We run a robotics course together with a day centre for older people, and I want us to build a robotic electric wheelchair for it. The rider, up to 100 kg, steers with a joystick under the right hand or just tells it where to go. Our speech and vision software needs a 4 x 4 inch x86 board (19 V, 25 W) and a stereo camera looking ahead. We'd make 5 a year. It's a middle-priced product: sound parts where safety hangs on them, nothing fancy elsewhere. Everything should come apart with ordinary hand tools, because students will repair it.

It lives indoors. Doors clear 850 mm, it should be no longer than 850 mm, and the chair itself must turn round inside 1.6 m. It should do 5 km/h on the level, cross 10 mm sills, and climb and descend 6 degree ramps, going down at no more than 3 km/h. If power fails on a ramp it has to stay put, yet a helper must be able to free it and push it. I want a stop button within the rider's reach. Seat between 400 and 500 mm high, at least 400 mm clear between the arms. Two people lift it into a van, so keep it under 22 kg. It doesn't need to fold. An hour and a half of driving per charge will do. We have 24 V lithium chargers; keep the whole chair within 500 W. Drinks get spilled and floors get mopped, so IP24.

The workshop is a normal small-batch one: wood and metal machines, welding, sheet work, plastics and printing, with suppliers nearby for casting, moulding, machining, finishing and circuit boards. Trips will be supervised, so we aren't after medical approval yet.

# The design

**What the ramp, the sill and the stop ask**

Rider and chair weigh 117 kg, or 1,148 N. I take 43 per cent on the rear wheels and 57 on the front, an estimate to be weighed.

- Ramp: 1,148 x sin 6° = 120 N, plus 23 N of rolling drag at 2 per cent. On two wheels of 112 mm radius that is 8 N m each.
- Holding on the ramp: 120 N x 0.112 / 2 = 6.7 N m a wheel.
- Sill of 10 mm under 150 mm casters: 654 N x tan 30° = about 377 N of thrust from rest.

**Choosing the layout**

| Choice | Taken | Alternative | Why it loses |
|---|---|---|---|
| Steering | two driven rear wheels, front casters | driven front wheels | They would grip better and climb sills on a larger tyre, but with the mass behind the driven axle the chair tends to swing round, which is hard on a novice |
| Frame | rigid, riveted tube | folding cross-frame | Folding isn't asked for, and would rule out the stiff seat and the 274 mm controller between the wheels |
| Drive | 9:1 planetary gearbox | direct drive | 8 N m from a motor that gives 1.45 per 18 mm of stack needs 99 mm, and a 2.5 N m brake could no longer hold the ramp's 6.7 |
| Wheel brackets | printed nylon | welded steel | Steel bears knocks better, but each hand needs its own welding jig for five a year. At the casters the knocks weigh more, as told under Kerbs |

The frame follows the camping-chair pattern: two U-shaped leg frames lean together, with seat rails and arms between them. The back is riveted to both arm and rail, which locks each side.

Both brakes together can ask for 402 N, or 3.4 m/s² if the tyres grip, which throws a 100 kg rider forward with up to 340 N. So a lap belt, 38 mm wide, is bolted on through the back's uprights, just above the seat.

**Legs that also carry the drive**

The tube is 17.46 mm square with a 3 mm wall, in 6061-T6. Its section modulus is 677 mm³ at the seat pivot and 518 at the leg bar's rivet.

- Front leg at that rivet, backing over the sill with the casters swung forward: 327 N x 171 mm + 188 N x 274 mm = 107 N m, or 207 MPa.
- Rear leg at the pivot, reversing or braking at a grip of 0.8: 247 N x 146 mm + 198 N x 437 mm = 123 N m, or about 180 MPa.

The alloy yields at about 240 MPa. The margin is small, so a proof load comes before any rider. At 240 / 207 = 1.2 it is too small to sign, and where a sill is met at a slant, one caster bears nearly the whole front load: up to 2 x 207 = 414 MPa, too much even for steel of the same size. Both leg frames must be steel tube of 30 x 20 x 2 mm, its deep side fore and aft, with the parts that touch them altered to fit. Its modulus at the rivet is about 1,070 mm³, so 2 x 107 N m gives 200 MPa against a yield of 355, a margin of 1.8 on yield, for 2.4 kg more. Fatigue at its holes has still to be worked out.

The seat is 3.04 mm sheet, dished by 26 mm. Its holes, and those in the back, let spills through.

**Wheel, motor and brake on one axis**

| | Needed at the wheel | Available |
|---|---|---|
| Ramp | 8 N m | 1.45 x 9 = 13, about 12 after losses |
| Sill | 377 x 0.112 / 2 = 21 N m | 30 peak; gearbox rated 45 |
| Holding | 6.7 N m | 2.5 x 9 = 22.5 |

At 142 rpm the tyre runs at 6 km/h. The gearbox lies inside the rim and its own bearings carry the wheel. The stator is bonded into an aluminium housing, which takes its heat to the air. A spring-applied brake sits inboard, where the gearing multiplies its torque. Its latching lever frees the wheel for a helper, and a switch in it stops the chair from driving meanwhile.

The rim's inner flange unscrews, so the tyre slides on without levers.

**Casters**

A caster carries 327 N at 50 mm trail. Two 6201 bearings with centres 17 mm apart then see 327 x 50 / 17 = 0.96 kN each at rest. At the sill a push of 188 N, 98 mm below the upper one, adds 188 x 98 / 17 = 1.1 kN on the lower. They bear 3.1 static. Steel spacers run through the nylon fork's cheeks, so the axle clamps only steel.

**How the pieces are made**

At five chairs a year no mould or press tool pays.

| Pieces | Material | Process | What it asks of the shape |
|---|---|---|---|
| Leg frames, rails, uprights, posts, leg bars, top bar | 6061-T6 tube | bent or sawn; the square tubes drilled in jigs | one corner radius, 53 mm, on both leg frames |
| Seat bars | 7075-T6 tube | sawn | plain ends on plugs |
| Seat | 6061-T6 sheet | laser, rolled | curved across its width only |
| Back, battery tray, braces, links, computer plate | 5052-H32 sheet | laser; tray folded | two thicknesses |
| Arm channels | S355 sheet | laser, one fold | an angle and a flat cheek |
| Arm caps | beech | routed | screws from below |
| Wheel and caster brackets, forks, caster hubs, plugs, clips, housings | PA12 | nylon powder printing | inserts, through-bolts or a long thread-forming screw at loaded joints |
| Wheel shells, rim rings, motor and swivel housings, hub sleeves | 6061-T6 | turned | fits cut in one chucking where they must run true |
| Rotor shafts, caster spacers | C45 | turned | ground where a bearing or length matters |
| Caster stems, seat pins | 42CrMo4 | turned | stems keyed by two flats |
| Release levers | 304 sheet | laser | a square hole |
| Controller lid | 6061-T6 | milled | straight fins that drain at both ends |
| Keypad film, lid gasket | PET, foam | laser | flat |
| Three kinds of circuit board | FR4 | etched, components placed | |

Frameless motors, gearboxes, brakes, bearings, tyres, lap belt, joystick, camera, drivers, battery and computer are bought.

**Power that fails safe**

The battery is 24 V, 12 Ah. It hangs behind the seat in a tray on rubber grommets, which give as the rider's weight draws the rails in. Its current passes a 30 A fuse, and the drives' share then passes a contactor. The stop button breaks the supply of the contactor and both brake coils, so one press cuts the drives and drops the brakes. The charging plug stays dead until a charger feeds it, and charging holds the contactor open. For that your chargers need a three-pole plug with the third pole tied to minus. May we change theirs, and do they give the 29.4 V of seven lithium-ion cells, at no more than 5 A?

The drivers screw to the finned lid of the controller. Their leads lie in loops, so the lid can be laid beside the tray. The computer hangs below in its own case, with hooded vents.

Three leads leave the joystick housing and are tied to the right rear leg, clear of the tyre. The joystick and switch plugs are coded differently.

**Building and repairing it**

1. Rivet the bar and braces to the front leg frame, and set in the seat frame with its tray.
2. Add the rear leg frame, pin the seat, then rivet on seat, arms, back, links and posts. Two bolts through the posts hold the lap belt.
3. Build each drive complete on its bracket and screw it to the frame; then the casters.
4. Fit controller, joystick housing, battery and leads.
5. With the wheels raised, try the stop button, both levers and the charging lock.

Drives, casters, controller and joystick housing come off with screws. The frame is riveted, so a bent tube means drilling.

**Check against the brief**

| Target | Verdict |
|---|---|
| 850 mm doors | met: 686 over tyres and valves, 758 with both casters turned outward |
| 850 mm long | met without a footrest: 652 driving ahead, 752 with casters forward |
| Turn in 1.6 m | met without a footrest: 1.4 m with casters at their worst angle, feet not counted |
| 100 kg rider | to be tested by proof load, on steel legs with bolted joints; before that, the seat rails, which the dished sheet draws in, and creep and fatigue of the nylon drive brackets have to be worked out |
| 5 km/h | met: 6 |
| 6° ramp, 3 km/h down | torque met; the speed limit is set in the controller, to be tested |
| 10 mm sill | thrust met: 536 N; grip missed from rest on a mopped floor, as it needs a friction of 377 / 494 = 0.76. Larger casters or more weight on the rear wheels must lower it |
| Holds without power, can be freed | brake torque met, 3.3 times; tyre grip to be tested. A latching lever on each brake frees it; the effort is to be tried |
| Stop button in reach | met: on top of the joystick housing |
| Joystick, speech and camera | hardware met: the housing holds stick, camera, microphone and speaker; the case takes the 4 x 4 inch board. The camera looks ahead but 28° down, so its field of view has to be checked, or its seat turned up. Driving by voice is to be tested |
| Seat height, clear width | met: 449 at its edges; 448 between joystick housing and left arm |
| Under 22 kg | 17.2 estimated, 19.6 with steel legs, to be weighed with all changes |
| 1.5 hours | about 2.4 from 288 Wh at 120 W, to be tested |
| 24 V, 500 W | 24 V met. Climbing the ramp at 6 km/h takes 143 N x 1.67 m/s = 239 W at the wheels, about 340 W from the battery at 70 per cent, plus some 60 W for computer, control, brakes and contactor; to be tested. Short peaks, as at a sill, may pass 500 W; the controller caps them there, and the sill is to be tried under that cap |
| IP24 | to be tested |
| Hand tools | met for taking off the drives and electrics; missed for the riveted frame and for bonded pieces such as the stators. Bolts must replace the frame's rivets; their lengths follow the steel legs, and room for their nuts has to be found beside the controller and the leads. May bonded pieces be exchanged together, a stator with its housing? |
| Five a year, middle price | no moulds or press tools; not costed yet, which must be done before release |

These weak spots remain:

- **Kerbs.** Ramming one with a caster would overstress the printed bracket and dent the swivel bearings. The chair is for sills only. Even so, the caster brackets must be welded steel and the swivel bearings stronger: a sill met at a slant can already ask 2 x (0.96 + 1.1) = 4.1 kN of them. Brackets, bearings, forks and front legs must all bear a knock at 6 km/h, which has to be worked out.
- **Steep ramps.** Only the rear wheels brake. Nose down, I expect them to slide at 8 to 10 degrees. A tilt sensor on the control board therefore stops the chair at 7 degrees, to be tested. From full speed that comes too late where a ramp starts sharply, so the handbook also tells the helper to keep the chair off any ramp over 6 degrees. A warning doesn't stop a slide, so this stays open: the casters need brakes, or the chair a sensor that sees such a ramp in time to slow down.
- **Feet.** There is no footrest, so feet can drag or get under the casters. One must come before the first rider, clear of the casters' swing, which leaves 258 mm in the middle. It must fold up, as a rider who stood on it ahead of the casters would tip the chair. Its hinge and its fixing to the steel legs have to be worked out; length and turning circle then have to be checked again.

**Open points**

The model that follows doesn't have the new legs, frame bolts, caster parts or footrest yet.

- Holding up release: leg frames, bolts, caster brackets, forks and bearings, footrest, seat rails, drive brackets, the guard against steep ramps, grip at the sill, the camera's view, the proof load, the trials of slope stop, ramp, brake levers, splashing and the sill under the power cap, weight, price, the answers on chargers and bonded pieces.
- Due by delivery: the trials of driving time and driving by voice.

design.py (build123d, millimetres) builds the pieces and their assembly, and ends with product, the parts list, where each made piece names the folder of its shop programs. Its other words: bodies: what moves as one, the first standing still; joins: how the copies of a body hold; joints: a tree, each at 0 in the pose drawn; holds_by: the pair that keeps a setting, or hand, or load; stops: copies that meet at the end of a range; couples: gears, screws, belts and cables; rolls: how it runs on the floor; cables: drawn only; order: each copy with the way it comes from, and how far; show: about six seconds of the product at work; along: threaded on before the wire is fixed; bends: pressed aside as the other moves; seat: steadied by a rider; carries: the load of its use; yearly: how many are made in a year; spec: the ratings, loads, sizes and flows of such a product; drives: what moves each axis; tools: tool points with their payload; unit: two parts of one bought reducer or screw. Part 1 of 4:

FILE: design.py
"""Powered wheelchair on a camping-chair frame: two geared wheel drives, two casters, a joystick."""

from math import asin, atan2, cos, degrees, hypot, radians, sin, tan

from build123d import *

# x runs toward the rider's left, -y forward; the origin is on the floor under the rear axle. Copy 1 of a pair is on the right.
SIDES = (-1, 1)
LOW = (Align.CENTER, Align.CENTER, Align.MIN)
HIGH = (Align.CENTER, Align.CENTER, Align.MAX)
UP, DOWN = Vector(0, 0, 1), Vector(0, 0, -1)

# Stock
TUBE, TUBE_R = 17.462, 1.5
WALL = 3
HALF = TUBE / 2
BAR_D, TOP_BAR_D = 15.875, 14.287
BAR_WALL = 2
SHEET, STRIP = 1.52, 2.28
RIVET_HOLE, BACK_RIVET_HOLE, BLIND_HOLE, PANEL_HOLE, SEAT_RIVET_HOLE = 5.2, 6.3, 4.1, 4.6, 4.9
PIN_D, PIN_HOLE, PIN_HEAD, PIN_TAP_DEPTH = 8, 8.1, (11, 2.5), 13
PLAY = 0.2  # a side, wherever a printed face fits another piece
CLEAR = {3: 3.4, 4: 4.5, 5: 5.5, 6: 6.6}
PILOT, TAPPING_CLEAR = 2.3, 3.3

# Leg frames: each lies in its own plane, y up the legs from the middle of the lower rail, z away from the chair
LEG_X, RAIL_Z = 250, 174
CORNER_R = 53
FRONT_Y, FRONT_LEAN, FRONT_PIVOT, FRONT_LENGTH = -435, 13, 391, 404
REAR_Y, REAR_LEAN, REAR_PIVOT, REAR_LENGTH = 0, 29, 454, 461
LEG_BAR_S, BRACE_S, BRACE_X, BRACE_W = 180, 122, 110, 15
FRONT_SCREWS = [(141, 0), (165, 0), (189, 0), (LEG_X, 74), (LEG_X, 93)]
FOOT_SCREW, FOOT_ANGLE = (5.5, 45), 37  # from behind the corner, it draws the foot of the caster bracket's main arm on to the tube
FOOT_PILOT, FOOT_CLEAR, FOOT_EYE = 4.4, 5.8, (17, 11.5)  # its head bears on the tube, in an eye of the bracket: outside and bore
REAR_SCREWS = [(152, 0), (184, 0), (LEG_X, 66), (LEG_X, 90)]
EAR_X = 131
CLIP_BACK, CLIP_CHEEK, CLIP_H = 6, 2.8, 24
PLUG_FLANGE, PLUG_SPIGOT, PLUG_LIP, CAP_T = 3, 20, 4, 3

# Arms
CHANNEL_HALF, CHANNEL_TOP, CHANNEL_H, CHANNEL_FRONT, CHANNEL_REAR = HALF + 2.4, 585, 21, -362, -84
CHANNEL_T, CHANNEL_R = 1.9, 3
CHANNEL_IN = 2 * (CHANNEL_HALF - CHANNEL_T)
LUG_R, LUG_ROOT = 11, 34
ARM_W, ARM_T, ARM_FRONT, ARM_REAR = 30, 14, -388, -62
ARM_NOSE_R, ARM_HEEL_R, ARM_EDGE_R = 10, 4, 3
ARM_SCREWS = (-135, -185, -290, -315)
ARM_PILOT, ARM_PILOT_DEPTH = 2.5, 12
HORN_FRONT, HORN_H, HORN_BOLTS, HORN_BOLT_DROP = -412, 19, (-403, -369), 11.5  # the right channel runs on into the joystick housing

# Back: y up the uprights from the arm pivot, z forward
BACK_WASHER, LINK_SPACER, PIVOT_SPACER = 4.6, 7, 14
UPRIGHT_X = LEG_X - CHANNEL_HALF - BACK_WASHER - HALF
BACK_Y, BACK_Z, BACK_LEAN = -96, 575, 9
UPRIGHT_LOW, UPRIGHT_TOP, TOP_BAR_S = -124, 252, 239
BACK_W, BACK_H, BACK_S, BACK_RIVET_PITCH = 468, 320, 60, 75
BACK_RIVETS = [BACK_S + BACK_RIVET_PITCH * i for i in range(-2, 3)]
SPARE_RIVET = (38, 175)
VENT_D, VENT_COLUMNS, VENT_ROWS, PANEL_R = 10, 15, 6, 3
BACK_PITCH, BACK_VENT_DROP = (30, 34), 16
BOW_ANGLE, BOW_END, BOW_R, BOW_STRAIGHT = 14, 30, 57, 30
LINK_W, LINK_RIVETS = 15, (-116, -82)

# Seat
SEAT_X, SEAT_Z = UPRIGHT_X - LINK_SPACER, 437
RAIL_FRONT, RAIL_REAR, BAR_INSET = -510, -50, 12
SEAT_W, SEAT_D, SEAT_Y = 456, 340, -308
SEAT_T = 3.04
DISH_R, DISH_ANGLE, DISH_FLAT, DISH_EDGE_R = 760, 14, 4, 80
SEAT_PITCH = (29, 42)
SEAT_RIVETS = [-468 + 77.5 * i for i in range(5)]  # each stands 12 or more from the pivot pins that cross the rail
POST_LOW, POST_TOP = -13, 37
BELT_W, BELT_T, BELT_Y, BELT_EYE_R, BUCKLE = 38, 2, -165, 10, (56, 46, 12)  # the lap belt's ends are bolted on with the stop posts
TIES = [((0, 0), (1, 0)), ((-2, 4), (-1, 4)), ((1, 5), (2, 5)), ((-3, 2), (-3, 3)), ((-4, 0), (-4, 1))]  # column from the middle, row from the rear

# Battery and its tray
BATTERY = (370, 56, 38)
BATTERY_Y, TRAY_TOP = -106, 419
TRAY_W, TRAY_LIP, TRAY_TAB, TRAY_RIVETS = BATTERY[1], 18, (-109, -83), (-102, -90)
PAD_D, PAD_T, PAD_HOLE = 9.5, 3, 7  # it hangs in rubber grommets, which give as the rider's weight draws the rails in
STRAP_X, STRAP_W, STRAP_T = -32, 56, 0.6
MAIN_FUSE, MAIN_FUSE_X, MAIN_FUSE_LEAD = (14, 34, 28), 197, 6  # it is tied on the rear seat bar; its leads lie so far above its foot

# Drive wheels: z outward along the axle from the middle of the tyre
WHEEL_X, WHEEL_R, TYRE_W, TREAD_BLOCKS = 312, 112, 58, 26
BEAD_R, BEAD_Z, BEAD_W, FLANGE_R, RIM_Z = 63.1, 24, 8, 69.5, 28  # a 5 inch rim, ISO 3739-3
DISH_Z, DISH_OUT_R, HUB_CAP_R, HUB_CAP_Z = 18, 59, 22.5, 27
SIDEWALL_R, SIDEWALL_RIB = 87, 1
VALVE_D, VALVE_HOLE, VALVE_Z, VALVE_ANGLE = 7.7, 8.5, 7, 160  # Schrader, ISO 4570 8V1
VALVE_KNEE_R, VALVE_BEND, VALVE_L, VALVE_WINDOW = 49, 60, 25, (44, 18, 12)  # the window's middle, length and width
WELL_R, WELL, TUBE_WALL = 57.5, (-10, 14), 1  # between the rim's bead seats
BARREL_R, BARREL_Z, WEB_Z = 54.5, -25.5, 13
RING_Z, RING_SCREW_R, RING_SCREWS, RING_TAP_DEPTH = -29.5, 59, range(0, 360, 60), 12
BEAD_GRIP, STRETCH = 0.2, 1.5

# Gearmotors, in the wheels' coordinates: from inboard, brake, motor, and the gearbox that carries the wheel
DRUM_R, DRUM_FACE_Z = 52, -62
DRUM_LIP_Z, DRUM_FLOOR_Z, COIL_ROOM_R, PILOT_R, PILOT_Z = -23, -55, 38, 33, -66
MOUNT_SCREW_R, MOUNT_T, MOUNT_SLEEVE_D, MOUNT_SCREWS = 43, 14, 10, (45, 135, 225, 315)
MOTOR_TWIST, MOUNT_TAP_DEPTH = 22.5, 13  # the housing has eight tapped holes, and is turned by half their pitch one way or the other to suit its side
LEAD_HOLE_R, LEAD_HOLE_D, LEAD_HOLE_DEPTH, LEAD_ANGLE = 39.5, 8, 11, 270
STACK, END_TURNS = (-46, -28), 4
STATOR_R, STATOR_BORE_R, TEETH, MAGNETS, ROTOR_BORE = 42.5, 26, 18, 20, 14
SHAFT_D, SHAFT_ENDS, SHAFT_COLLAR_R = 10, (-77.5, -16), 8.5
SLIDE, TIGHT, END_FLOAT = 0.006, 0.005, 0.3  # g6 and k5 in radius; the shaft's shoulder stands off the gearbox's hub
KEYS = {"Rotor": (ROTOR_BORE, -37, 14), "Pinion": (SHAFT_D, -21.5, 8), "Brake": (SHAFT_D, -72, 8)}  # shaft, middle and length
KEY_SIZES = {10: (3, 1.8, 1.4), 14: (5, 3, 2.3)}  # DIN 6885 A: width, depth in the shaft and in the hub
HALL_RADII, HALL_ANGLES, HALL_TURN, BOARD_T = (17, 33), (30, 150), 135, 1.6
HALL_SCREW_R, HALL_SCREW_ANGLES, HALL_TAP_DEPTH = 25, (42, 138), 7
RATIO, INPUT_Z, GEAR_FLANGE_Z, GEAR_SCREW_R, GEAR_SCREWS, GEAR_TAP_DEPTH = 9, -27, -17, 47.3, range(0, 360, 60), 14
OUTPUT_Z, OUTPUT_R, WHEEL_SCREW_R, WHEEL_SCREWS, DOWEL_D = 15, 20, 15.75, (45, 135, 225, 315), 5  # flange ISO 9409-1-31.5-4-M5
WHEEL_SCREW_Z, WHEEL_COUNTERBORE, DOWEL_DEPTH = 21.5, 9, 7
DOWEL_L, DOWEL_FIT = 12, 0.02  # the dowel is pressed into the wheel shell and slides into the gearbox's flange
BRAKE_R, BRAKE_END_Z, BRAKE_HUB_Z, BRAKE_HUB = 32, -95, -67, (18, 10)  # the square hub's width and length
BRAKE_SCREW_R, BRAKE_SCREWS, BRAKE_TAP_DEPTH = 28, (45, 135, 225, 315), 8.5
CORD, CORD_GROOVE, GEAR_SEAL, BRAKE_SEAL = 1.5, (2, 1.15), (41.9, -25.4), (20.75, PILOT_Z - 0.575)  # O-rings: the groove's width and depth, their middles
LEVER, LEVER_T, LEVER_PAD_R, LEVER_Z, LEVER_SQUARE, LEVER_SWING = (80, 14), 3.04, 11, -96, 7, 35
BEARINGS = {"608": (8, 22, 7, 12.5), "6001": (12, 28, 8, 17.1), "6201": (12, 32, 10, 18.4)}  # bore, outside, width, inner ring
SEATS = {name: sizes[1] / 2 - 0.008 for name, sizes in BEARINGS.items()}  # radii of the outer rings' press seats, N7

# Casters: z up the stem from the top of the fork, y toward the wheel
STEM_X, STEM_Y, CROWN_Z, BOSS_D, BOSS_LOW, BOSS_TOP = 254, -515, 178, 42, 182, 210
SWIVEL = {-1: 57, 1: 54}
TRAIL, CASTER_R, CASTER_W, CASTER_RIM_R, CASTER_HUB_W, SHOULDER_NOTCHES = 50, 75, 32, 50, 28, 48
FORK_HALF, FORK_GAP, AXLE_DROP = 25, 17.5, CROWN_Z - CASTER_R
SHANK_D, SHANK_TOP, SHANK_FLATS, SHANK_FLAT_L, STEM_END = 26, 29, 22, 12, -36.5
SWIVEL_W, CROWN_LIP, STEM_WASHER = BEARINGS["6201"][2], 7, 2
SWIVEL_L, SWIVEL_R, SWIVEL_FLANGE, HUB_SLEEVE_R = 2 * SWIVEL_W + CROWN_LIP, 18.5, (20, 3), 13

# Joystick housing: the origin is on its top face, at the stick
POD = Vector(-LEG_X, -434, 601)
POD_W, POD_WALL, POD_CORNER_R = 74, 2.5, 15
POD_SIDE = [(97, 0), (-36, 0), (-77, 40), (-97, 33), (-87, 14), (-20, -39), (80, -39), (97, -28)]
POD_SEAM = [(100, -9), (-40, -9), (-80, 30), (-105, 30)]
BOOT_D, STICK_D, STICK_H, STICK_PIVOT, STICK_TILT = 48, 11, 37, -18, 20
POD_SCREWS = [(k * x, y) for k in SIDES for x, y in ((13, -36), (22, 48))]
POD_SLOT = 0.8  # the tub's rear holes locate the top; its front ones are slots, so much longer than wide
HORN_SEAT, HORN_BOSS_X, HORN_GRIP = (19, -13.5), -25, 16  # front and top of the block round the channel, far end of its bosses, the bolts' heads and nuts
BOOT_RIM_R, BOOT_RIM_Z, BOOT_RIM_T = 26.3, -4, 1.8  # the boot's rim is squeezed under the top, and seals it
STICK_FLANGE_Z, STICK_SCREWS = -10.5, [(30.2, 0), (0, 30.2), (-30.2, 0), (0, -30.2)]
KEYPAD, KEYPAD_DEPTH, KEYPAD_SCREW_X = (62, 30), 8.2, 27
KEYS_AT, LAMPS_AT = [(x, -7) for x in (-15, 0, 15)], [(x, 9) for x in (-12, -4, 4, 12)]
FILM, FILM_T, KEY_HOLE, LIGHT_PIPE = (60, 38), 0.125, 9, (3, 6.5)
KEY_WELL_W, KEY_WELL_DEPTH = 16, 0.8  # the film lies free over a well round the keys, so that a finger can bend it
STOP_AT, POWER_AT = (25, -26), (-25, -26)  # on the top, in the lee of the brow
LENS_X = 24
LEG_TIE_S, LEG_TIE_LEADS = 222, {"switches": (4.5, -5.25), "joystick": (6, 0), "camera": (4.5, 5.25)}  # its leads are tied to the rear leg, clear of the tyre: diameter and place across the leg

# Controller and computer
CASE_X, CASE_FRONT, CASE_REAR, CASE_LOW, CASE_TOP, CASE_WALL = 137, -100, -16, 142, 176, 3
CASE_Y = (CASE_FRONT + CASE_REAR) / 2
LID_T, FIN_H, FIN_W, FIN_PITCH, FINS = 4, 5, 5, 10, 7
LID_SCREWS = [(x, y) for x in (-130, 37, 130) for y in (-36, 36)]  # from the middle of the lid
LID_BOSS, GASKET_T, GASKET_GAP, GASKET_STOP_R = (13, 11, 15), 2, 1.4, 2.9
DRIVER_AT, DRIVER_TAP_DEPTH = [(k * 84, 5) for k in SIDES], 7.4  # their blind holes lie under two fins
DRIVER_SCREWS = [(x, y) for x in (-27, 27) for y in (-15, 15)]
CONTROL, CONTROL_AT, CONTROL_RISE = (86, 66), (-17, -54), 5
CONTROL_HOLES = [(x, y) for x in (-39, 39) for y in (-29, 29)]
CONTACTOR_AT, FUSE_AT = (41, -40), (92, -78)
PORT_Z, PORT_SEAL, PORT_SINK = 160, (2, 1.6), 0.8  # the sealing washers free and squeezed, and the depth of their seats
PORTS = {  # place, outward direction and thread
    "right motor": ((-CASE_X, -72), (-1, 0, 0), 16), "left motor": ((CASE_X, -72), (1, 0, 0), 16),
    "joystick": ((-80, CASE_FRONT), (0, -1, 0), 12), "switches": ((-54, CASE_FRONT), (0, -1, 0), 12),
    "charger": ((-108, CASE_FRONT), (0, -1, 0), 16), "battery": ((104, CASE_FRONT), (0, -1, 0), 16)}
PC, PC_AT, PC_WALL, PC_CORNER_R = (150, 156, 44), (51, -45), 2.5, 10
PC_HANGERS = [(x, y) for x in (-6, 100) for y in (-42, -70)]
PC_SCREWS = [(x, y) for x in (-62, 62) for y in (-71.5, 71.5)]
PC_BOARD, CONVERTER_X, PC_WIRE_HOLE, PC_WIRE_D = (-16, -14), 52, (41, -80), 12
PC_BOARD_HOLES = [(PC_BOARD[0] + x, PC_BOARD[1] + y) for x in (-47.5, 47.5) for y in (-45, 45)]  # 4 x 4 inch board
CONVERTER_HOLES = [(CONVERTER_X, y) for y in (-24, 24)]
PC_PORTS, PC_PORT_Z, PC_NOTCH = {"camera": -32, "serial": -4, "supply": 24}, 8.6, 9  # along the board's rear edge, and above its underside
USB_SOCKET, USB_PLUG = (12.5, 5.12), (12, 4.5)  # USB type A: the socket's opening and the plug's shell
PC_VENTS, PC_VENT, PC_VENT_Z, HOOD = range(-32, 33, 8), (15, 5), -10.5, (78, 38, 10)  # slots in the left and the rear wall, each lot under a hood
PC_FAN, PC_FAN_D = (8, 0), 36  # the eye of the cooler's fan, from the middle of the board
DUCT = [(PC[0] / 2 - 1, -38), (PC[0] / 2 - 1, 38), (40, 38), (-29, 8), (-29, -28), (10, -28), (40, -38)]  # under the case's top, from the left slots to the fan
DUCT_DEPTH, DUCT_WALL, DUCT_LIP = 20, 1.5, 3

# Worked out from the sizes above
FRONT = Plane((0, FRONT_Y, RAIL_Z), (1, 0, 0), (0, -cos(radians(FRONT_LEAN)), sin(radians(FRONT_LEAN))))
REAR = Plane((0, REAR_Y, RAIL_Z), (-1, 0, 0), (0, cos(radians(REAR_LEAN)), sin(radians(REAR_LEAN))))
BACK = Plane((0, BACK_Y, BACK_Z), (1, 0, 0), (0, -cos(radians(BACK_LEAN)), sin(radians(BACK_LEAN))))
FRONT_SEAT_S, REAR_SEAT_S = ((SEAT_Z - RAIL_Z) / cos(radians(lean)) for lean in (FRONT_LEAN, REAR_LEAN))
FOOT = (LEG_X - CORNER_R * (1 - cos(radians(FOOT_ANGLE))), CORNER_R * (1 - sin(radians(FOOT_ANGLE))))
LINK_S = (SEAT_Z - BACK_Z) / cos(radians(BACK_LEAN))
SEAT_PIVOTS = [plane.from_local_coords((0, s, 0)).Y for plane, s in ((FRONT, FRONT_SEAT_S), (REAR, REAR_SEAT_S), (BACK, LINK_S))]
ARM_PIVOTS = [plane.from_local_coords((0, s, 0)) for plane, s in ((FRONT, FRONT_PIVOT), (REAR, REAR_PIVOT), (BACK, 0))]
SEAT_BARS = (RAIL_FRONT + BAR_INSET, RAIL_REAR - BAR_INSET)
SEAT_BAR_L, TOP_BAR_L = (2 * (x - HALF - PLUG_FLANGE) for x in (SEAT_X, UPRIGHT_X))
LEG_BAR_L = 2 * (LEG_X - HALF - CLIP_BACK)
BRACE_L = hypot(LEG_X - BRACE_X, BRACE_S)
BOW_MID_R = (TOP_BAR_L / 2 - BOW_END - BOW_STRAIGHT * cos(radians(BOW_ANGLE))) / sin(radians(BOW_ANGLE)) - BOW_R
DISH_X = (DISH_R + SEAT_T + DISH_EDGE_R) * sin(radians(DISH_ANGLE)) + DISH_FLAT * cos(radians(DISH_ANGLE))
DISH_SAG = (DISH_R + SEAT_T + DISH_EDGE_R) * (1 - cos(radians(DISH_ANGLE))) + DISH_FLAT * sin(radians(DISH_ANGLE))
DISH_ARC, DISH_EDGE_ARC = ((r + SEAT_T / 2) * radians(DISH_ANGLE) for r in (DISH_R, DISH_EDGE_R))


def side_face(a, b, share=0.5):
    """The outer face of the joystick housing between two corners of its side view."""
    (y0, z0), (y1, z1) = POD_SIDE[a], POD_SIDE[b]
    return Plane((0, y0 + (y1 - y0) * share, z0 + (z1 - z0) * share), (-1, 0, 0), (0, z1 - z0, y0 - y1))


BROW, NOSE, CHIN = side_face(1, 2), side_face(3, 4, 0.58), side_face(4, 5, 0.42)

# Half sections of the turned pieces: radius, z and, if there is one, the chamfer
SHELL = [(0, HUB_CAP_Z), (HUB_CAP_R, HUB_CAP_Z), (HUB_CAP_R, DISH_Z), (DISH_OUT_R, DISH_Z), (DISH_OUT_R, RIM_Z), (FLANGE_R, RIM_Z, 1), (FLANGE_R, BEAD_Z, 0.5),
         (BEAD_R, BEAD_Z), (BEAD_R, WELL[1], 1), (WELL_R, WELL[1]), (WELL_R, WELL[0]), (BEAD_R, WELL[0], 1), (BEAD_R, BARREL_Z, 0.5), (BARREL_R, BARREL_Z, 0.5),
         (BARREL_R, WEB_Z), (OUTPUT_R + 0.015, WEB_Z, 0.5), (OUTPUT_R + 0.015, OUTPUT_Z), (10.5, OUTPUT_Z), (10.5, OUTPUT_Z + 2), (0, OUTPUT_Z + 2)]
RING = [(BARREL_R, RING_Z), (FLANGE_R, RING_Z, 1), (FLANGE_R, -BEAD_Z, 0.5), (BEAD_R + 0.05, -BEAD_Z, 0.3), (BEAD_R + 0.05, BARREL_Z), (BARREL_R, BARREL_Z)]
MOTOR_BEARING_Z = DRUM_FLOOR_Z - BEARINGS["6001"][2]
DRUM = [(12.5, MOTOR_BEARING_Z), (SEATS["6001"], MOTOR_BEARING_Z), (SEATS["6001"], DRUM_FLOOR_Z, 0.5), (COIL_ROOM_R, DRUM_FLOOR_Z), (COIL_ROOM_R, STACK[0]),
        (STATOR_R + 0.03, STACK[0]), (STATOR_R + 0.03, DRUM_LIP_Z, 0.8), (DRUM_R, DRUM_LIP_Z, 0.5), (DRUM_R, DRUM_FACE_Z, 1), (PILOT_R, DRUM_FACE_Z), (PILOT_R, PILOT_Z, 0.5), (12.5, PILOT_Z)]
SHAFT = [(0, SHAFT_ENDS[0]), (SHAFT_D / 2 - 0.012, SHAFT_ENDS[0], 0.5), (SHAFT_D / 2 - 0.012, BRAKE_HUB_Z), (6 + TIGHT, BRAKE_HUB_Z, 0.5), (6 + TIGHT, DRUM_FLOOR_Z),
         (SHAFT_COLLAR_R, DRUM_FLOOR_Z), (SHAFT_COLLAR_R, STACK[0]), (ROTOR_BORE / 2 - 0.012, STACK[0]), (ROTOR_BORE / 2 - 0.012, INPUT_Z - END_FLOAT, 0.5),
         (SHAFT_D / 2 - 0.012, INPUT_Z - END_FLOAT), (SHAFT_D / 2 - 0.012, SHAFT_ENDS[1], 0.5), (0, SHAFT_ENDS[1])]
STEM = [(0, STEM_END), (6, STEM_END, 0.8), (6, -SWIVEL_L - 1), (5.1, -SWIVEL_L - 1), (5.1, 1 - SWIVEL_L), (6 - SLIDE, 1 - SWIVEL_L), (6 - SLIDE, 0), (8.5, 0), (8.5, 1),
        (19, 1, 0.5), (19, BOSS_LOW - CROWN_Z), (SHANK_D / 2, BOSS_LOW - CROWN_Z), (SHANK_D / 2, SHANK_TOP, 1), (0, SHANK_TOP)]
SWIVEL_HOUSING = [(14, -SWIVEL_W), (SEATS["6201"], -SWIVEL_W), (SEATS["6201"], 0, 0.5), (SWIVEL_FLANGE[0], 0, 1), (SWIVEL_FLANGE[0], -SWIVEL_FLANGE[1]), (SWIVEL_R, -SWIVEL_FLANGE[1]),
                  (SWIVEL_R, -SWIVEL_L, 0.5), (SEATS["6201"], -SWIVEL_L, 0.5), (SEATS["6201"], SWIVEL_W - SWIVEL_L), (14, SWIVEL_W - SWIVEL_L)]
HUB_SLEEVE = [(9.5, CASTER_HUB_W / 2 - 7), (SEATS["608"], CASTER_HUB_W / 2 - 7), (SEATS["608"], CASTER_HUB_W / 2, 0.5), (HUB_SLEEVE_R, CASTER_HUB_W / 2, 0.5)]
HUB_SLEEVE += [(r, -z, *size) for r, z, *size in HUB_SLEEVE[::-1]]
PIN_L = 2 * TUBE + PIVOT_SPACER
PIN = [(0, -PIN_L), (PIN_D / 2 - 0.02, -PIN_L, 0.5), (PIN_D / 2 - 0.02, 0), (PIN_HEAD[0] / 2, 0), (PIN_HEAD[0] / 2, 0.7), (4, 1.9), (2, PIN_HEAD[1]), (0, PIN_HEAD[1])]
STEEL_SPACERS = {  # outside, bore and length
    "Stem spacer": (15.875, 12.1, CROWN_LIP), "Stem washer": (15.875, 12.1, STEM_WASHER),
    "Hub spacer": (11.112, 8.1, CASTER_HUB_W - 2 * BEARINGS["608"][2]), "Fork spacer": (11.112, 8.1, FORK_HALF - CASTER_HUB_W / 2)}


def polar(r, angle):
    return r * cos(radians(angle)), r * sin(radians(angle))


def chamfered(outline):
    """The corners of an outline, each with its chamfer."""
    points = []
    for i, (r, z, *size) in enumerate(outline):
        for other in (outline[i - 1], outline[(i + 1) % len(outline)]) if size else ():
            share = size[0] / hypot(other[0] - r, other[1] - z)
            points.append((r + (other[0] - r) * share, z + (other[1] - z) * share))
        points += [] if size else [(r, z)]
    return points


def half_section(outline):
    with BuildSketch(Plane.XZ) as section:
        with BuildLine():
            Polyline(chamfered(outline), close=True)
        make_face()
    return section.sketch


def tube_section(plane):
    with BuildSketch(plane) as section:
        RectangleRounded(TUBE, TUBE, TUBE_R)
        Rectangle(TUBE - 2 * WALL, TUBE - 2 * WALL, mode=Mode.SUBTRACT)
    return section.sketch


def at(point, axis=UP, x_dir=None):
    return Location(Plane(origin=point, x_dir=x_dir, z_dir=axis))


def bore(point, axis, d, depth):
    """Cuts a hole from a point, along an axis."""
    add(Solid.make_cylinder(d / 2, depth, Plane(point, z_dir=axis)), mode=Mode.SUBTRACT)


def branch(wide, *stations):
    """A smooth strut through stations of x, y, z and radius; its section is so many times as wide along x as it is thick."""
    steps = [i / (len(stations) - 1) for i in range(len(stations))]
    path = Edge.make_spline([Vector(s[:3]) for s in stations], parameters=steps)
    radii = Edge.make_spline([Vector(i, s[3], 0) for i, s in enumerate(stations)], parameters=steps)
    sections, wide_way = [], Vector(1, 0, 0)
    for t in (i / 8 for i in range(9)):
        r, way = (radii @ t).Y, path % t
        wide_way -= way * way.dot(wide_way)
        sections.append(Wire(Edge.make_ellipse(r * wide, r, Plane(path @ t, wide_way, way))))
    return Solid.make_loft(sections)


# Frame
def leg_frame_holes(seat_s, pivot_s, screws):
    """Mouth, direction, diameter and depth of each hole."""
    face = [(x, s, RIVET_HOLE) for x, s in ((BRACE_X, 0), (LEG_X, BRACE_S), (LEG_X, LEG_BAR_S))] + screws
    return ([((k * x, s, HALF), (0, 0, -1), d, TUBE) for k in SIDES for x, s, d in face]
            + [((k * (LEG_X + HALF), s, 0), (-k, 0, 0), d, TUBE) for k in SIDES for s, d in ((seat_s, PIN_HOLE), (pivot_s, RIVET_HOLE))])


FRONT_HOLES = leg_frame_holes(FRONT_SEAT_S, FRONT_PIVOT, [(x, s, CLEAR[4]) for x, s in FRONT_SCREWS] + [(*FOOT, FOOT_CLEAR)])
REAR_HOLES = leg_frame_holes(REAR_SEAT_S, REAR_PIVOT, [(x, s, CLEAR[5]) for x, s in [*REAR_SCREWS, (EAR_X, 0)]])
RAIL_HOLES = ([((HALF, y, 0), (-1, 0, 0), d, TUBE) for ys, d in ((SEAT_PIVOTS[:2], PIN_HOLE), (SEAT_PIVOTS[2:], BACK_RIVET_HOLE), (SEAT_BARS, CLEAR[5]), (TRAY_RIVETS, BLIND_HOLE)) for y in ys]
              + [((0, y, HALF), (0, 0, -1), SEAT_RIVET_HOLE, 2 * WALL) for y in SEAT_RIVETS])
UPRIGHT_HOLES = ([((HALF, s, 0), (-1, 0, 0), d, TUBE) for ss, d in (((0, *LINK_RIVETS), BACK_RIVET_HOLE), ((TOP_BAR_S,), CLEAR[5])) for s in ss]
                 + [((0, s, HALF), (0, 0, -1), BLIND_HOLE, 2 * WALL) for s in BACK_RIVETS])
POST_HOLES = [((HALF, s, 0), (-1, 0, 0), BACK_RIVET_HOLE, TUBE) for s in (0, LINK_RIVETS[0] - LINK_S)]


def leg_frame(length, holes):
    with BuildPart() as frame:
        with BuildLine() as path:
            FilletPolyline((-LEG_X, length), (-LEG_X, 0), (LEG_X, 0), (LEG_X, length), radius=CORNER_R)
        sweep(tube_section(Plane((-LEG_X, length, 0), (1, 0, 0), (0, -1, 0))), path.wire())
        for hole in holes:
            bore(*hole)
    return frame.part


def make_front_leg_frame():
    return leg_frame(FRONT_LENGTH, FRONT_HOLES)


def make_rear_leg_frame():
    return leg_frame(REAR_LENGTH, REAR_HOLES)


def square_tube(start, end, holes):
    with BuildPart() as tube:
        extrude(tube_section(Plane((0, start, 0), (1, 0, 0), (0, 1, 0))), end - start)
        for hole in holes:
            bore(*hole)
    return tube.part


def make_seat_rail():
    return square_tube(RAIL_FRONT, RAIL_REAR, RAIL_HOLES)


def make_back_upright():
    return square_tube(UPRIGHT_LOW, UPRIGHT_TOP, UPRIGHT_HOLES)


def make_stop_post():
    return square_tube(POST_LOW, POST_TOP, POST_HOLES)


def round_bar(length):
    with BuildPart() as bar:
        with BuildSketch(Plane.YZ):
            Circle(BAR_D / 2)
            Circle(BAR_D / 2 - BAR_WALL, mode=Mode.SUBTRACT)
        extrude(amount=length / 2, both=True)
    return bar.part


def make_seat_bar():
    return round_bar(SEAT_BAR_L)


def make_leg_bar():
    return round_bar(LEG_BAR_L)


def make_top_bar():
    with BuildPart() as bar:
        with BuildLine() as path:
            end = Line((-TOP_BAR_L / 2, 0), (-TOP_BAR_L / 2 + BOW_END, 0))
            knee = JernArc(end @ 1, end % 1, BOW_R, BOW_ANGLE)
            rise = PolarLine(knee @ 1, BOW_STRAIGHT, BOW_ANGLE)
            bow = JernArc(rise @ 1, rise % 1, BOW_MID_R, -2 * BOW_ANGLE)
            fall = PolarLine(bow @ 1, BOW_STRAIGHT, -BOW_ANGLE)
            knee = JernArc(fall @ 1, fall % 1, BOW_R, BOW_ANGLE)
            PolarLine(knee @ 1, BOW_END, 0)
        with BuildSketch(Plane.YZ.offset(-TOP_BAR_L / 2)):
            Circle(TOP_BAR_D / 2)
            Circle(TOP_BAR_D / 2 - BAR_WALL, mode=Mode.SUBTRACT)
        sweep(path=path.wire())
    return bar.part


def bar_plug(d):
    spigot = d / 2 - BAR_WALL - PLAY
    with BuildPart() as plug:
        revolve(half_section([(3, 0), (HALF, 0), (HALF, 1), (d / 2, PLUG_FLANGE), (spigot, PLUG_FLANGE), (spigot, PLUG_FLANGE + PLUG_SPIGOT, 1),
                              (2.7, PLUG_FLANGE + PLUG_SPIGOT), (2.7, 9), (3, 9)]), Axis.Z)  # spigot and insert
    return plug.part


def make_seat_bar_plug():
    return bar_plug(BAR_D)


def make_top_bar_plug():
    with BuildPart() as plug:
        with BuildSketch(Plane.XY.offset(-PLUG_LIP)):  # two lips straddle the upright, so that the bow can't turn
            RectangleRounded(TUBE + 2 * (PLAY + CLIP_CHEEK), TUBE - 1, 2)
        extrude(amount=PLUG_LIP + PLUG_FLANGE)
        Box(TUBE + 2 * PLAY, TUBE, PLUG_LIP, align=HIGH, mode=Mode.SUBTRACT)
        bore((0, 0, 0), UP, TOP_BAR_D - 1, PLUG_FLANGE)
        add(bar_plug(TOP_BAR_D))
    return plug.part


def make_leg_clip():
    back = -HALF - CLIP_BACK
    with BuildPart() as clip:
        with BuildSketch() as cheek:
            with Locations((back, 0)):
                Rectangle(TUBE + CLIP_BACK, CLIP_H, align=(Align.MIN, Align.CENTER))
            fillet(cheek.vertices().group_by(Axis.X)[-1], 8.5)
        extrude(amount=HALF + CLIP_CHEEK, both=True)
        with Locations((2, 0, 0)):
            Box(TUBE + 4, 2 * CLIP_H, TUBE + 2 * PLAY, mode=Mode.SUBTRACT)
        with BuildSketch(Plane.YZ.offset(back)):
            Circle(BAR_D / 2 - BAR_WALL - PLAY)
        extrude(amount=-PLUG_SPIGOT)
        chamfer(clip.faces().sort_by(Axis.X)[0].outer_wire().edges(), 1)
        Cylinder(RIVET_HOLE / 2, 2 * TUBE, mode=Mode.SUBTRACT)
    return clip.part


def strip(width, holes, d):
    with BuildPart() as link:
        with BuildSketch():
            with Locations(((holes[0] + holes[-1]) / 2, 0)):
                SlotCenterToCenter(holes[-1] - holes[0], width)
            with Locations([(x, 0) for x in holes]):
                Circle(d / 2, mode=Mode.SUBTRACT)
        extrude(amount=STRIP)
    return link.part


def make_brace():
    return strip(BRACE_W, (0, BRACE_L), RIVET_HOLE)


def make_back_link():
    return strip(LINK_W, (LINK_S, *LINK_RIVETS), BACK_RIVET_HOLE)


def make_pivot_pin():
    with BuildPart() as pin:
        revolve(half_section(PIN), Axis.Z)
        bore((0, 0, -PIN_L), UP, 5, PIN_TAP_DEPTH)
    return pin.part


def channel_cheek(horn=False):
    """A cheek of the arm channel from the side: y, and z from the channel's top."""
    y, z = ARM_PIVOTS[0].Y, ARM_PIVOTS[0].Z - CHANNEL_TOP
    with BuildSketch() as cheek:
        Polygon((CHANNEL_REAR, 0), (CHANNEL_FRONT, 0), (CHANNEL_FRONT, -CHANNEL_H), (y - LUG_R, z - LUG_R), (y + LUG_R - 3, z - LUG_R),
                (CHANNEL_FRONT + LUG_ROOT, -CHANNEL_H), (CHANNEL_REAR, -CHANNEL_H), align=None)
        fillet(cheek.vertices().filter_by(lambda v: v.Y < -1), 8)
        if horn:
            with Locations((HORN_FRONT, 0)):
                Rectangle(y - HORN_FRONT, HORN_H, align=(Align.MIN, Align.MAX))
            fillet(cheek.vertices().group_by(Axis.X)[0].sort_by(Axis.Y)[0], 3)
    return cheek.sketch


def cheek_holes(horn=False):
    pivots = [(p.Y, p.Z - CHANNEL_TOP, d) for p, d in zip(ARM_PIVOTS, (RIVET_HOLE, RIVET_HOLE, BACK_RIVET_HOLE))]
    return pivots + [(y, -HORN_BOLT_DROP, CLEAR[5]) for y in HORN_BOLTS if horn]


def arm_angle(horn):  # the channel under the arm is an angle and a flat cheek
    with BuildPart() as angle:
        with BuildSketch(Plane.XZ.offset(-CHANNEL_REAR)):
            with Locations((-CHANNEL_HALF, 0)):
                RectangleRounded(120, 120, CHANNEL_R + CHANNEL_T, align=(Align.MIN, Align.MAX))
            with Locations((-CHANNEL_IN / 2, -CHANNEL_T)):
                RectangleRounded(120, 120, CHANNEL_R, align=(Align.MIN, Align.MAX), mode=Mode.SUBTRACT)
        extrude(amount=CHANNEL_REAR - HORN_FRONT)
        extrude(Plane.YZ * channel_cheek(horn), CHANNEL_HALF, both=True, mode=Mode.INTERSECT)
        for y in ARM_SCREWS:
            bore((0, y, 0), DOWN, BLIND_HOLE, CHANNEL_T)
        for y, z, d in cheek_holes(horn):
            bore((-CHANNEL_HALF, y, z), (1, 0, 0), d, CHANNEL_T)
    return angle.part


def arm_cheek(horn):
    with BuildPart() as cheek:
        with BuildSketch():
            add(channel_cheek(horn))
            Rectangle(-2 * HORN_FRONT + 2, 2 * CHANNEL_T, mode=Mode.SUBTRACT)
        extrude(amount=CHANNEL_T)
        for y, z, d in cheek_holes(horn):
            bore((y, z, 0), UP, d, CHANNEL_T)
    return cheek.part


def make_arm_angle():
    return arm_angle(False)


def make_arm_cheek():
    return arm_cheek(False)


def make_joystick_arm_angle():
    return arm_angle(True)


def make_joystick_arm_cheek():
    return arm_cheek(True)


def make_arm_cap():
    with BuildPart() as cap:
        with BuildSketch() as plan:
            with Locations((0, ARM_FRONT)):
                Rectangle(ARM_W, ARM_REAR - ARM_FRONT, align=(Align.CENTER, Align.MIN))
            fillet(plan.vertices().group_by(Axis.Y)[0], ARM_NOSE_R)
            fillet(plan.vertices().group_by(Axis.Y)[-1], ARM_HEEL_R)
        extrude(amount=ARM_T)
        fillet(cap.edges().group_by(Axis.Z)[-1], ARM_EDGE_R)
        for y in ARM_SCREWS:
            bore((0, y, 0), UP, ARM_PILOT, ARM_PILOT_DEPTH)
    return cap.part


def make_back_panel():
    with BuildPart() as panel:
        with BuildSketch():
            with Locations((0, BACK_S)):
                RectangleRounded(BACK_W, BACK_H, PANEL_R)
            with Locations((0, BACK_S - BACK_VENT_DROP)), GridLocations(*BACK_PITCH, VENT_COLUMNS, VENT_ROWS):
                Circle(VENT_D / 2, mode=Mode.SUBTRACT)
            with Locations([(k * UPRIGHT_X, s) for k in SIDES for s in BACK_RIVETS] + [SPARE_RIVET]):
                Circle(PANEL_HOLE / 2, mode=Mode.SUBTRACT)
        extrude(amount=SHEET)
    return panel.part


def seat_vent(column, row):
    """The middle of a hole in the dished seat, and its normal: the column counts from the middle, the row from the rear."""
    run, y = abs(column) * SEAT_PITCH[0], ((VENT_ROWS - 1) / 2 - row) * SEAT_PITCH[1]
    if run < DISH_ARC:
        r = DISH_R + SEAT_T / 2
        turn = run / r
        x, z = r * sin(turn), SEAT_T / 2 - DISH_SAG + r * (1 - cos(turn))
    else:
        r = DISH_EDGE_R + SEAT_T / 2
        turn = (DISH_ARC + DISH_FLAT + DISH_EDGE_ARC - run) / r
        x, z = DISH_X - r * sin(turn), SEAT_T / 2 - r * (1 - cos(turn))
    k = -1 if column < 0 else 1
    return Vector(k * x, y, z), Vector(-k * sin(turn), 0, cos(turn))


def make_seat_panel():
    with BuildPart() as panel:
        with BuildSketch(Plane.XZ):
            with BuildLine():
                for lift in (0, SEAT_T):
                    edge = Line((-SEAT_W / 2, lift), (-DISH_X, lift))
                    roll = JernArc(edge @ 1, edge % 1, DISH_EDGE_R + lift, -DISH_ANGLE)
                    flat = PolarLine(roll @ 1, DISH_FLAT, -DISH_ANGLE)
                    dish = JernArc(flat @ 1, flat % 1, DISH_R + SEAT_T - lift, 2 * DISH_ANGLE)
                    flat = PolarLine(dish @ 1, DISH_FLAT, DISH_ANGLE)
                    roll = JernArc(flat @ 1, flat % 1, DISH_EDGE_R + lift, -DISH_ANGLE)
                    Line(roll @ 1, (SEAT_W / 2, lift))
                for k in SIDES:
                    Line((k * SEAT_W / 2, 0), (k * SEAT_W / 2, SEAT_T))
            make_face()
        extrude(amount=SEAT_D / 2, both=True)
        fillet(panel.edges().filter_by(Axis.Z), PANEL_R)
        with Locations([at(*seat_vent(column - VENT_COLUMNS // 2, row)) for column in range(VENT_COLUMNS) for row in range(VENT_ROWS)]):
            Cylinder(VENT_D / 2, 4 * SEAT_T, mode=Mode.SUBTRACT)
        with Locations([(k * SEAT_X, y - SEAT_Y) for k in SIDES for y in SEAT_RIVETS]):
            Cylinder(SEAT_RIVET_HOLE / 2, 4 * SEAT_T, mode=Mode.SUBTRACT)
    return panel.part


RAIL_IN = SEAT_X - HALF
TRAY_HALF, TRAY_TAB_H, TRAY_END = RAIL_IN - PAD_T, SEAT_Z + 8 - TRAY_TOP, RAIL_IN - PAD_T - 9


def make_battery_tray():
    with BuildPart() as tray:
        with BuildSketch(Plane.YZ):  # floor, with a lip down each side
            RectangleRounded(TRAY_W, 60, 2 * STRIP, align=(Align.CENTER, Align.MAX))
            with Locations((0, -STRIP)):
                RectangleRounded(TRAY_W - 2 * STRIP, 60, STRIP, align=(Align.CENTER, Align.MAX), mode=Mode.SUBTRACT)
            Rectangle(2 * TRAY_W, 2 * TRAY_LIP, mode=Mode.INTERSECT)
        extrude(amount=TRAY_END, both=True)
        with BuildSketch(Plane.XZ.offset(BATTERY_Y - TRAY_TAB[1])):  # a tab up each end
            with Locations((0, -STRIP)):
                RectangleRounded(2 * TRAY_HALF, 90, 2 * STRIP, align=(Align.CENTER, Align.MIN))
            RectangleRounded(2 * (TRAY_HALF - STRIP), 90, STRIP, align=(Align.CENTER, Align.MIN), mode=Mode.SUBTRACT)
            Rectangle(4 * TRAY_HALF, 2 * TRAY_TAB_H, mode=Mode.INTERSECT)
        extrude(amount=TRAY_TAB[1] - TRAY_TAB[0])
        for y in TRAY_RIVETS:
            bore((-TRAY_HALF, y - BATTERY_Y, SEAT_Z - TRAY_TOP), (1, 0, 0), PAD_HOLE, 2 * TRAY_HALF)
    return tray.part


def make_tray_grommet():
    r, groove, top = PAD_D / 2, PAD_HOLE / 2 + 0.1, 2 * PAD_T + STRIP
    with BuildPart() as grommet:
        revolve(half_section([(2.05, 0), (r, 0, 1), (r, PAD_T), (groove, PAD_T), (groove, PAD_T + STRIP), (r, PAD_T + STRIP), (r, top, 1), (2.05, top)]), Axis.Z)
    return grommet.part


def make_lap_belt():  # buckled, and pulled short over the empty seat
    eye, x = BACK.from_local_coords((0, LINK_RIVETS[0], 0)), RAIL_IN - STRIP
    reach = eye.Y - BELT_Y + BELT_W / 2 + 1
    with BuildPart() as belt:
        with Locations((0, BELT_Y, eye.Z - BELT_EYE_R + BELT_T / 2)):
            Box(*BUCKLE)
        fillet(belt.edges(), 3)
        with Locations((0, BELT_Y, eye.Z - BELT_EYE_R)):
            Box(2 * x, BELT_W, BELT_T, align=LOW)
        for k in SIDES:
            with BuildSketch(Plane.YZ.offset(k * x)):
                with Locations((eye.Y - reach / 2, eye.Z)):
                    SlotCenterToCenter(reach, 2 * BELT_EYE_R)
                with Locations((eye.Y, eye.Z)):
                    Circle(CLEAR[6] / 2, mode=Mode.SUBTRACT)
            extrude(amount=-k * BELT_T)
    return belt.part


# Printed brackets: each lies in the plane of its leg frame
def corner_strip(x0, s1, width):
    """A strip that follows the rail from x0, round the corner and up the leg to s1."""
    with BuildSketch() as band:
        with BuildLine():
            FilletPolyline((x0, 0), (LEG_X, 0), (LEG_X, s1), radius=CORNER_R)
            offset(amount=width / 2)
        make_face()
    return band.sketch


def tube_way(gap):
    """The leg frame and all inside it: the way by which a bracket slides on."""
    with BuildSketch() as way:
        with Locations((LEG_X + HALF + gap, -HALF - gap)):
            Rectangle(200, 200, align=(Align.MAX, Align.MIN))
        fillet(way.vertices().group_by(Axis.X)[-1].sort_by(Axis.Y)[0], CORNER_R + HALF + gap)
    return way.sketch


SADDLE, FRONT_PAD, NUT_PAD = HALF + 0.02, 4, 8.5  # the saddle's cheeks spring over the tube, and the screws draw them shut on it
BOSS = Location(FRONT).inverse() * Pos(STEM_X, STEM_Y, BOSS_LOW)
CASTER_BRANCHES = [
    (1.3, (250, 66, 8, 5.4), (255, 52, 32, 4.3), (262, 32, 58, 4.8), (264, 6, 80, 7.2)),  # leg to boss
    (1.15, (241, 25, 5, 9.6), (241, 21, 28, 9.8), (244, 12, 52, 12.2), (251, 3.4, 78, 13.3)),  # corner to boss, the main arm
    (1, (172, 1, 9.5, 4.4), (191, 13, 23, 4.2), (214, 21, 35, 4.4), (240, 19, 44, 5.6)),  # rail to the arm
    (1, (196, 0, 9.5, 5.6), (212, 0, 34, 4.8), (228, 1, 55, 5.4), (245, -1, 76, 8)),  # rail to boss
    (1, (187, 10, 20, 3), (195, 7, 22, 3), (202, 3, 23, 3.2), (207, 0, 27, 4)),  # links between them
    (1, (251, 55, 24, 3.6), (249, 46, 21, 4), (247, 37, 22, 4.6), (244, 26, 28, 5)),
    (1.4, (249, 84, -13, 3.4), (228, 67, -15, 5.2), (196, 30, -15, 3.7), (152, 0, -13, 3)),  # behind the corner, above
    (1.3, (247, 62, -13, 4), (230, 48, -16, 4.4), (204, 21, -18, 3), (178, 2, -13, 3.6)),  # behind the corner, below
    (1, (253, 54, 24, 3.4), (264, 59, 9, 4.3), (265, 66, -7, 5), (252, 71, -14, 3.7)),  # round the outside of the leg
    (1, (256, 50, 35, 3), (265, 38, 13, 3.8), (262, 28, -7, 5), (245, 30, -13.5, 4)),
    (1, (243, 24, 30, 6), (251, 28, 17, 6.2), (258, 29, 7, 5.6), (260, 29, -5, 4.4)),
    (1, (263, 63, 0, 4), (263, 52, -1, 6.5), (262, 40, -1, 6.4), (261, 30, -3, 3.8))]


def stem_pocket():
    depth = SHANK_TOP - (BOSS_LOW - CROWN_Z)
    with BuildPart() as pocket:
        Cylinder(SHANK_D / 2 + PLAY, depth + 0.5, align=LOW)
        with Locations([(0, k * SHANK_FLATS, depth - SHANK_FLAT_L + 0.5) for k in SIDES]):
            Box(2 * SHANK_D, SHANK_FLATS - 2 * PLAY, depth, align=LOW, mode=Mode.SUBTRACT)
    return pocket.part


def make_left_caster_bracket():
    with BuildPart() as bracket:
        with Locations(BOSS):
            Cylinder(BOSS_D / 2, BOSS_TOP - BOSS_LOW, align=LOW)
        fillet(bracket.edges().filter_by(GeomType.CIRCLE).sort_by(Axis.Y)[-1], 2)
        extrude(corner_strip(FRONT_SCREWS[0][0], FRONT_SCREWS[-1][1], 11), SADDLE + FRONT_PAD, dir=UP)
        extrude(corner_strip(FRONT_SCREWS[0][0], FRONT_SCREWS[-1][1], 13), SADDLE + NUT_PAD, dir=DOWN)
        with Locations(FOOT):
            Cylinder(FOOT_EYE[0] / 2, SADDLE + NUT_PAD, align=HIGH)
        for stations in CASTER_BRANCHES[:2]:
            add(branch(*stations))
        extrude(tube_way(HALF), SADDLE, both=True, mode=Mode.SUBTRACT)  # the main arm's foot ends flush with the tube's face
        for stations in CASTER_BRANCHES[2:]:
            add(branch(*stations))
        extrude(tube_way(0.02), SADDLE, both=True, mode=Mode.SUBTRACT)
        for x, s in FRONT_SCREWS:
            bore((x, s, 0), UP, CLEAR[4], SADDLE + FRONT_PAD)
            bore((x, s, SADDLE + FRONT_PAD), UP, 8.4, 14)
            bore((x, s, 0), DOWN, 5, 30)  # for an M4 insert
        bore((*FOOT, 0), DOWN, FOOT_EYE[1], 30)
        bore((*FOOT, -HALF), UP, FOOT_PILOT, FOOT_SCREW[1] + 2)
        with Locations(BOSS):
            add(stem_pocket(), mode=Mode.SUBTRACT)
            Cylinder(BOSS_D / 2 - 1, 5, align=HIGH, mode=Mode.SUBTRACT)
            Box(2.5, 13, 2 * (BOSS_TOP - BOSS_LOW), align=LOW, mode=Mode.SUBTRACT)
    return bracket.part


def make_right_caster_bracket():
    with BuildPart() as bracket:
        add(mirror(make_left_caster_bracket(), Plane.YZ, mode=Mode.PRIVATE))
    return bracket.part

MOUNT = Location(REAR).inverse() * at((-(WHEEL_X + DRUM_FACE_Z), 0, WHEEL_R), (1, 0, 0), (0, 1, 0))
DRIVE_BRANCHES = [  # inboard from the motor's face, toward the rear, up from the axle, radius
    [(5, -42, -15, 6), (30, -45, 3, 6.3), (66, -47, 17, 6.5), (80, -41, 45, 6.8), (82, -10, 57, 7)],  # it bows round the way of a motor screw
    [(6, -44, 12, 5.4), (28, -46, 29, 6), (48, -45, 34, 6.8), (70, -45, 19, 4.6)],
    [(33, -45, 5, 4.6), (44, -45, 32, 6), (40, -42, 68, 6.4), (3, -30, 89, 6.2)],
    [(6, -43, 15, 5.6), (5, -45, 50, 7), (3, -42, 78, 7.4), (1, -33, 101, 6.6)],
    [(46, -45, 40, 4.4), (50, -37, 51, 5.4), (52, -24, 55, 5.6), (52, -11, 57, 5.8)],
    [(7, 0, -44, 6.5), (43, 6, -39, 8.6), (73, 14, 4, 9.5), (86, 3, 54, 8.8)],  # it passes beside the axis, for the driver of the lever's screw
    [(7, 44, 0, 6.5), (30, 49, 20, 7), (58, 40, 52, 7.5), (82, 10, 65, 7.5)],
    [(7, 13, 42, 6.6), (5, 14, 68, 7.8), (2, 2, 92, 7.4), (0, -22, 120, 6)],
    [(7, -8, 43, 6.2), (9, -7, 52, 8.2), (12, -6, 62, 9.6), (16, -7, 72, 8.8)]]
DRIVE_WEB = [(6, -13), (30, 4), (68, 17), (48, 36), (42, 64), (5, 60)]


def make_right_drive_bracket():
    with BuildPart() as bracket:
        with Locations(MOUNT):
            Cylinder(DRUM_R, MOUNT_T, align=LOW)
        extrude(corner_strip(REAR_SCREWS[0][0], REAR_SCREWS[-1][1], 16), SADDLE + FRONT_PAD, dir=UP)
        extrude(corner_strip(REAR_SCREWS[0][0], REAR_SCREWS[-1][1], 16), SADDLE + NUT_PAD, dir=DOWN)
        with BuildSketch(Plane.XY.offset(1 - SADDLE - NUT_PAD)):  # the floor of the saddle
            add(tube_way(6))
            with Locations((REAR_SCREWS[0][0], -2 * TUBE)):
                Rectangle(200, 2 * TUBE + REAR_SCREWS[-1][1], align=(Align.MIN, Align.MIN), mode=Mode.INTERSECT)
            add(tube_way(-6), mode=Mode.SUBTRACT)
        extrude(amount=2 * (SADDLE - 1) + NUT_PAD + FRONT_PAD)
        with BuildSketch(Plane(MOUNT * at((-43.5, 0, 0), (-1, 0, 0), UP))):  # the web between the front struts
            Polygon(*DRIVE_WEB, align=None)
            with Locations((25, 47)):
                Ellipse(8, 6, mode=Mode.SUBTRACT)
        extrude(amount=3)
        for stations in DRIVE_BRANCHES:
            add(branch(1, *[(y, z, x, r) for x, y, z, r in stations]).moved(MOUNT))
        extrude(tube_way(0.02), SADDLE, both=True, mode=Mode.SUBTRACT)
        for x, s in REAR_SCREWS:
            bore((x, s, 0), UP, CLEAR[5], SADDLE + FRONT_PAD)
            bore((x, s, SADDLE + FRONT_PAD), UP, 10.5, 20)
            bore((x, s, 0), DOWN, 6, SADDLE + NUT_PAD + 14)  # for an M5 insert
        with Locations(MOUNT):
            Cylinder(PILOT_R + PLAY, DRUM_FACE_Z - BRAKE_END_Z + 1, align=LOW, mode=Mode.SUBTRACT)
            Cylinder(DRUM_R + 1, 32, align=HIGH, mode=Mode.SUBTRACT)
            with Locations([polar(MOUNT_SCREW_R, a) for a in MOUNT_SCREWS]):
                Cylinder(MOUNT_SLEEVE_D / 2 + PLAY, MOUNT_T, align=LOW, mode=Mode.SUBTRACT)
                with Locations((0, 0, MOUNT_T)):
                    Cylinder(9.3, 120, align=LOW, mode=Mode.SUBTRACT)
        with BuildSketch(Plane(MOUNT)):  # a notch for the motor's lead
            with PolarLocations(LEAD_HOLE_R - 5, 1, LEAD_ANGLE - MOTOR_TWIST):
                SlotCenterToCenter(10, 12.6)
        extrude(amount=MOUNT_T, mode=Mode.SUBTRACT)
    return bracket.part


def make_left_drive_bracket():
    with BuildPart() as bracket:
        add(mirror(make_right_drive_bracket(), Plane.YZ, mode=Mode.PRIVATE))
    return bracket.part


def keyed_bore(d):
    width, in_shaft, in_hub = KEY_SIZES[d]
    with BuildSketch() as hole:
        Circle(d / 2)
        Rectangle(width, d / 2 + in_hub, align=(Align.CENTER, Align.MIN))
    return hole.sketch


def make_wheel_shell():
    with BuildPart() as shell:
        revolve(half_section(SHELL), Axis.Z)
        for angle in RING_SCREWS:
            bore((*polar(RING_SCREW_R, angle), BARREL_Z), UP, 4, RING_TAP_DEPTH)
        for angle in WHEEL_SCREWS:
            bore((*polar(WHEEL_SCREW_R, angle), OUTPUT_Z), UP, CLEAR[5], HUB_CAP_Z)
            bore((*polar(WHEEL_SCREW_R, angle), WHEEL_SCREW_Z), UP, WHEEL_COUNTERBORE, HUB_CAP_Z)
        bore((WHEEL_SCREW_R, 0, OUTPUT_Z), UP, DOWEL_D - DOWEL_FIT, DOWEL_DEPTH)
        bore((*polar(BEAD_R, VALVE_ANGLE), VALVE_Z), (*polar(-1, VALVE_ANGLE), 0), VALVE_HOLE, BEAD_R - BARREL_R + 1)
        with BuildSketch(Plane.XY.offset(WEB_Z)):
            with PolarLocations(VALVE_WINDOW[0], 1, VALVE_ANGLE):
                SlotOverall(*VALVE_WINDOW[1:])
        extrude(amount=DISH_Z - WEB_Z, mode=Mode.SUBTRACT)
    return shell.part


def make_rim_ring():  # the rim's inner flange comes off, so that the tyre slides on
    with BuildPart() as flange:
        revolve(half_section(RING), Axis.Z)
        for angle in RING_SCREWS:
            bore((*polar(RING_SCREW_R, angle), RING_Z), UP, CLEAR[4], BARREL_Z - RING_Z)
    return flange.part


DRUM_TAPS = [  # radius, angles, face, direction, thread and depth; all are blind
    (MOUNT_SCREW_R, [MOTOR_TWIST + 45 * i for i in range(8)], DRUM_FACE_Z, 1, 6, MOUNT_TAP_DEPTH), (BRAKE_SCREW_R, BRAKE_SCREWS, PILOT_Z, 1, 4, BRAKE_TAP_DEPTH),
    (GEAR_SCREW_R, GEAR_SCREWS, DRUM_LIP_Z, -1, 4, GEAR_TAP_DEPTH), (HALL_SCREW_R, [HALL_TURN + a for a in HALL_SCREW_ANGLES], DRUM_FLOOR_Z, -1, 3, HALL_TAP_DEPTH)]


def make_motor_housing():
    with BuildPart() as drum:
        revolve(half_section(DRUM), Axis.Z)
        for r, angles, z, way, d, depth in DRUM_TAPS:
            for angle in angles:
                bore((*polar(r, angle), z), UP * way, d, depth)
        bore((*polar(LEAD_HOLE_R, LEAD_ANGLE), DRUM_FACE_Z), UP, LEAD_HOLE_D, LEAD_HOLE_DEPTH)
        with Locations((*polar(LEAD_HOLE_R, LEAD_ANGLE), DRUM_FACE_Z + LEAD_HOLE_DEPTH)):  # the drill's point
            Cone(LEAD_HOLE_D / 2, 0, 0.3 * LEAD_HOLE_D, align=LOW, mode=Mode.SUBTRACT)
    return drum.part


def make_rotor_shaft():
    with BuildPart() as shaft:
        revolve(half_section(SHAFT), Axis.Z)
        for d, middle, length in KEYS.values():
            width, in_shaft, in_hub = KEY_SIZES[d]
            with BuildSketch(Plane.ZX.offset(d / 2 - in_shaft)), Locations((middle, 0)):
                SlotOverall(length, width)
            extrude(amount=width, mode=Mode.SUBTRACT)
    return shaft.part


def make_release_lever():
    with BuildPart() as lever:
        with BuildSketch():
            with Locations((LEVER[0] / 2, 0)):
                SlotCenterToCenter(*LEVER)
            with Locations((0, 0), (LEVER[0], 0)):
                Circle(LEVER_PAD_R)
            RectangleRounded(LEVER_SQUARE + 0.2, LEVER_SQUARE + 0.2, 0.5, mode=Mode.SUBTRACT)
        extrude(amount=LEVER_T)
    return lever.part


def make_hall_board():
    with BuildPart() as board:
        with BuildSketch():
            with BuildLine():
                inner, outer = (CenterArc((0, 0), r, HALL_ANGLES[0], HALL_ANGLES[1] - HALL_ANGLES[0]) for r in HALL_RADII)
                Line(inner @ 0, outer @ 0)
                Line(inner @ 1, outer @ 1)
            make_face()
            with Locations([polar(HALL_SCREW_R, angle) for angle in HALL_SCREW_ANGLES]):
                Circle(1.6, mode=Mode.SUBTRACT)
        extrude(amount=BOARD_T)
    return board.part


def ring(outside, bore_d, length, start=0):
    with BuildPart() as sleeve:
        with BuildSketch(Plane.XY.offset(start)):
            Circle(outside / 2)
            Circle(bore_d / 2, mode=Mode.SUBTRACT)
        extrude(amount=length)
    return sleeve.part


def make_stator():
    with BuildPart() as stator:
        with BuildSketch(Plane.XY.offset(STACK[0])):
            Circle(STATOR_R)
            Circle(COIL_ROOM_R, mode=Mode.SUBTRACT)
            with PolarLocations(33, TEETH):
                Rectangle(12, 4.6)
            Circle(STATOR_BORE_R + 2)
            Circle(STATOR_BORE_R, mode=Mode.SUBTRACT)
            with PolarLocations(STATOR_BORE_R + 1, TEETH, 180 / TEETH):
                Rectangle(4, 2, mode=Mode.SUBTRACT)
        extrude(amount=STACK[1] - STACK[0])
    return stator.part


def make_winding():
    length = STACK[1] - STACK[0]
    with BuildPart() as coil:
        with BuildSketch(Plane.YZ.offset(STATOR_BORE_R + 2.5)):
            with Locations((0, sum(STACK) / 2)):
                RectangleRounded(9, length + 2 * END_TURNS, 3)
                Rectangle(4.6, length, mode=Mode.SUBTRACT)
        extrude(amount=8.8)
    with BuildPart() as winding:
        add(ring(73, 67, 2, STACK[0] - 3))
        with PolarLocations(0, TEETH):
            add(coil.part)
    return winding.part
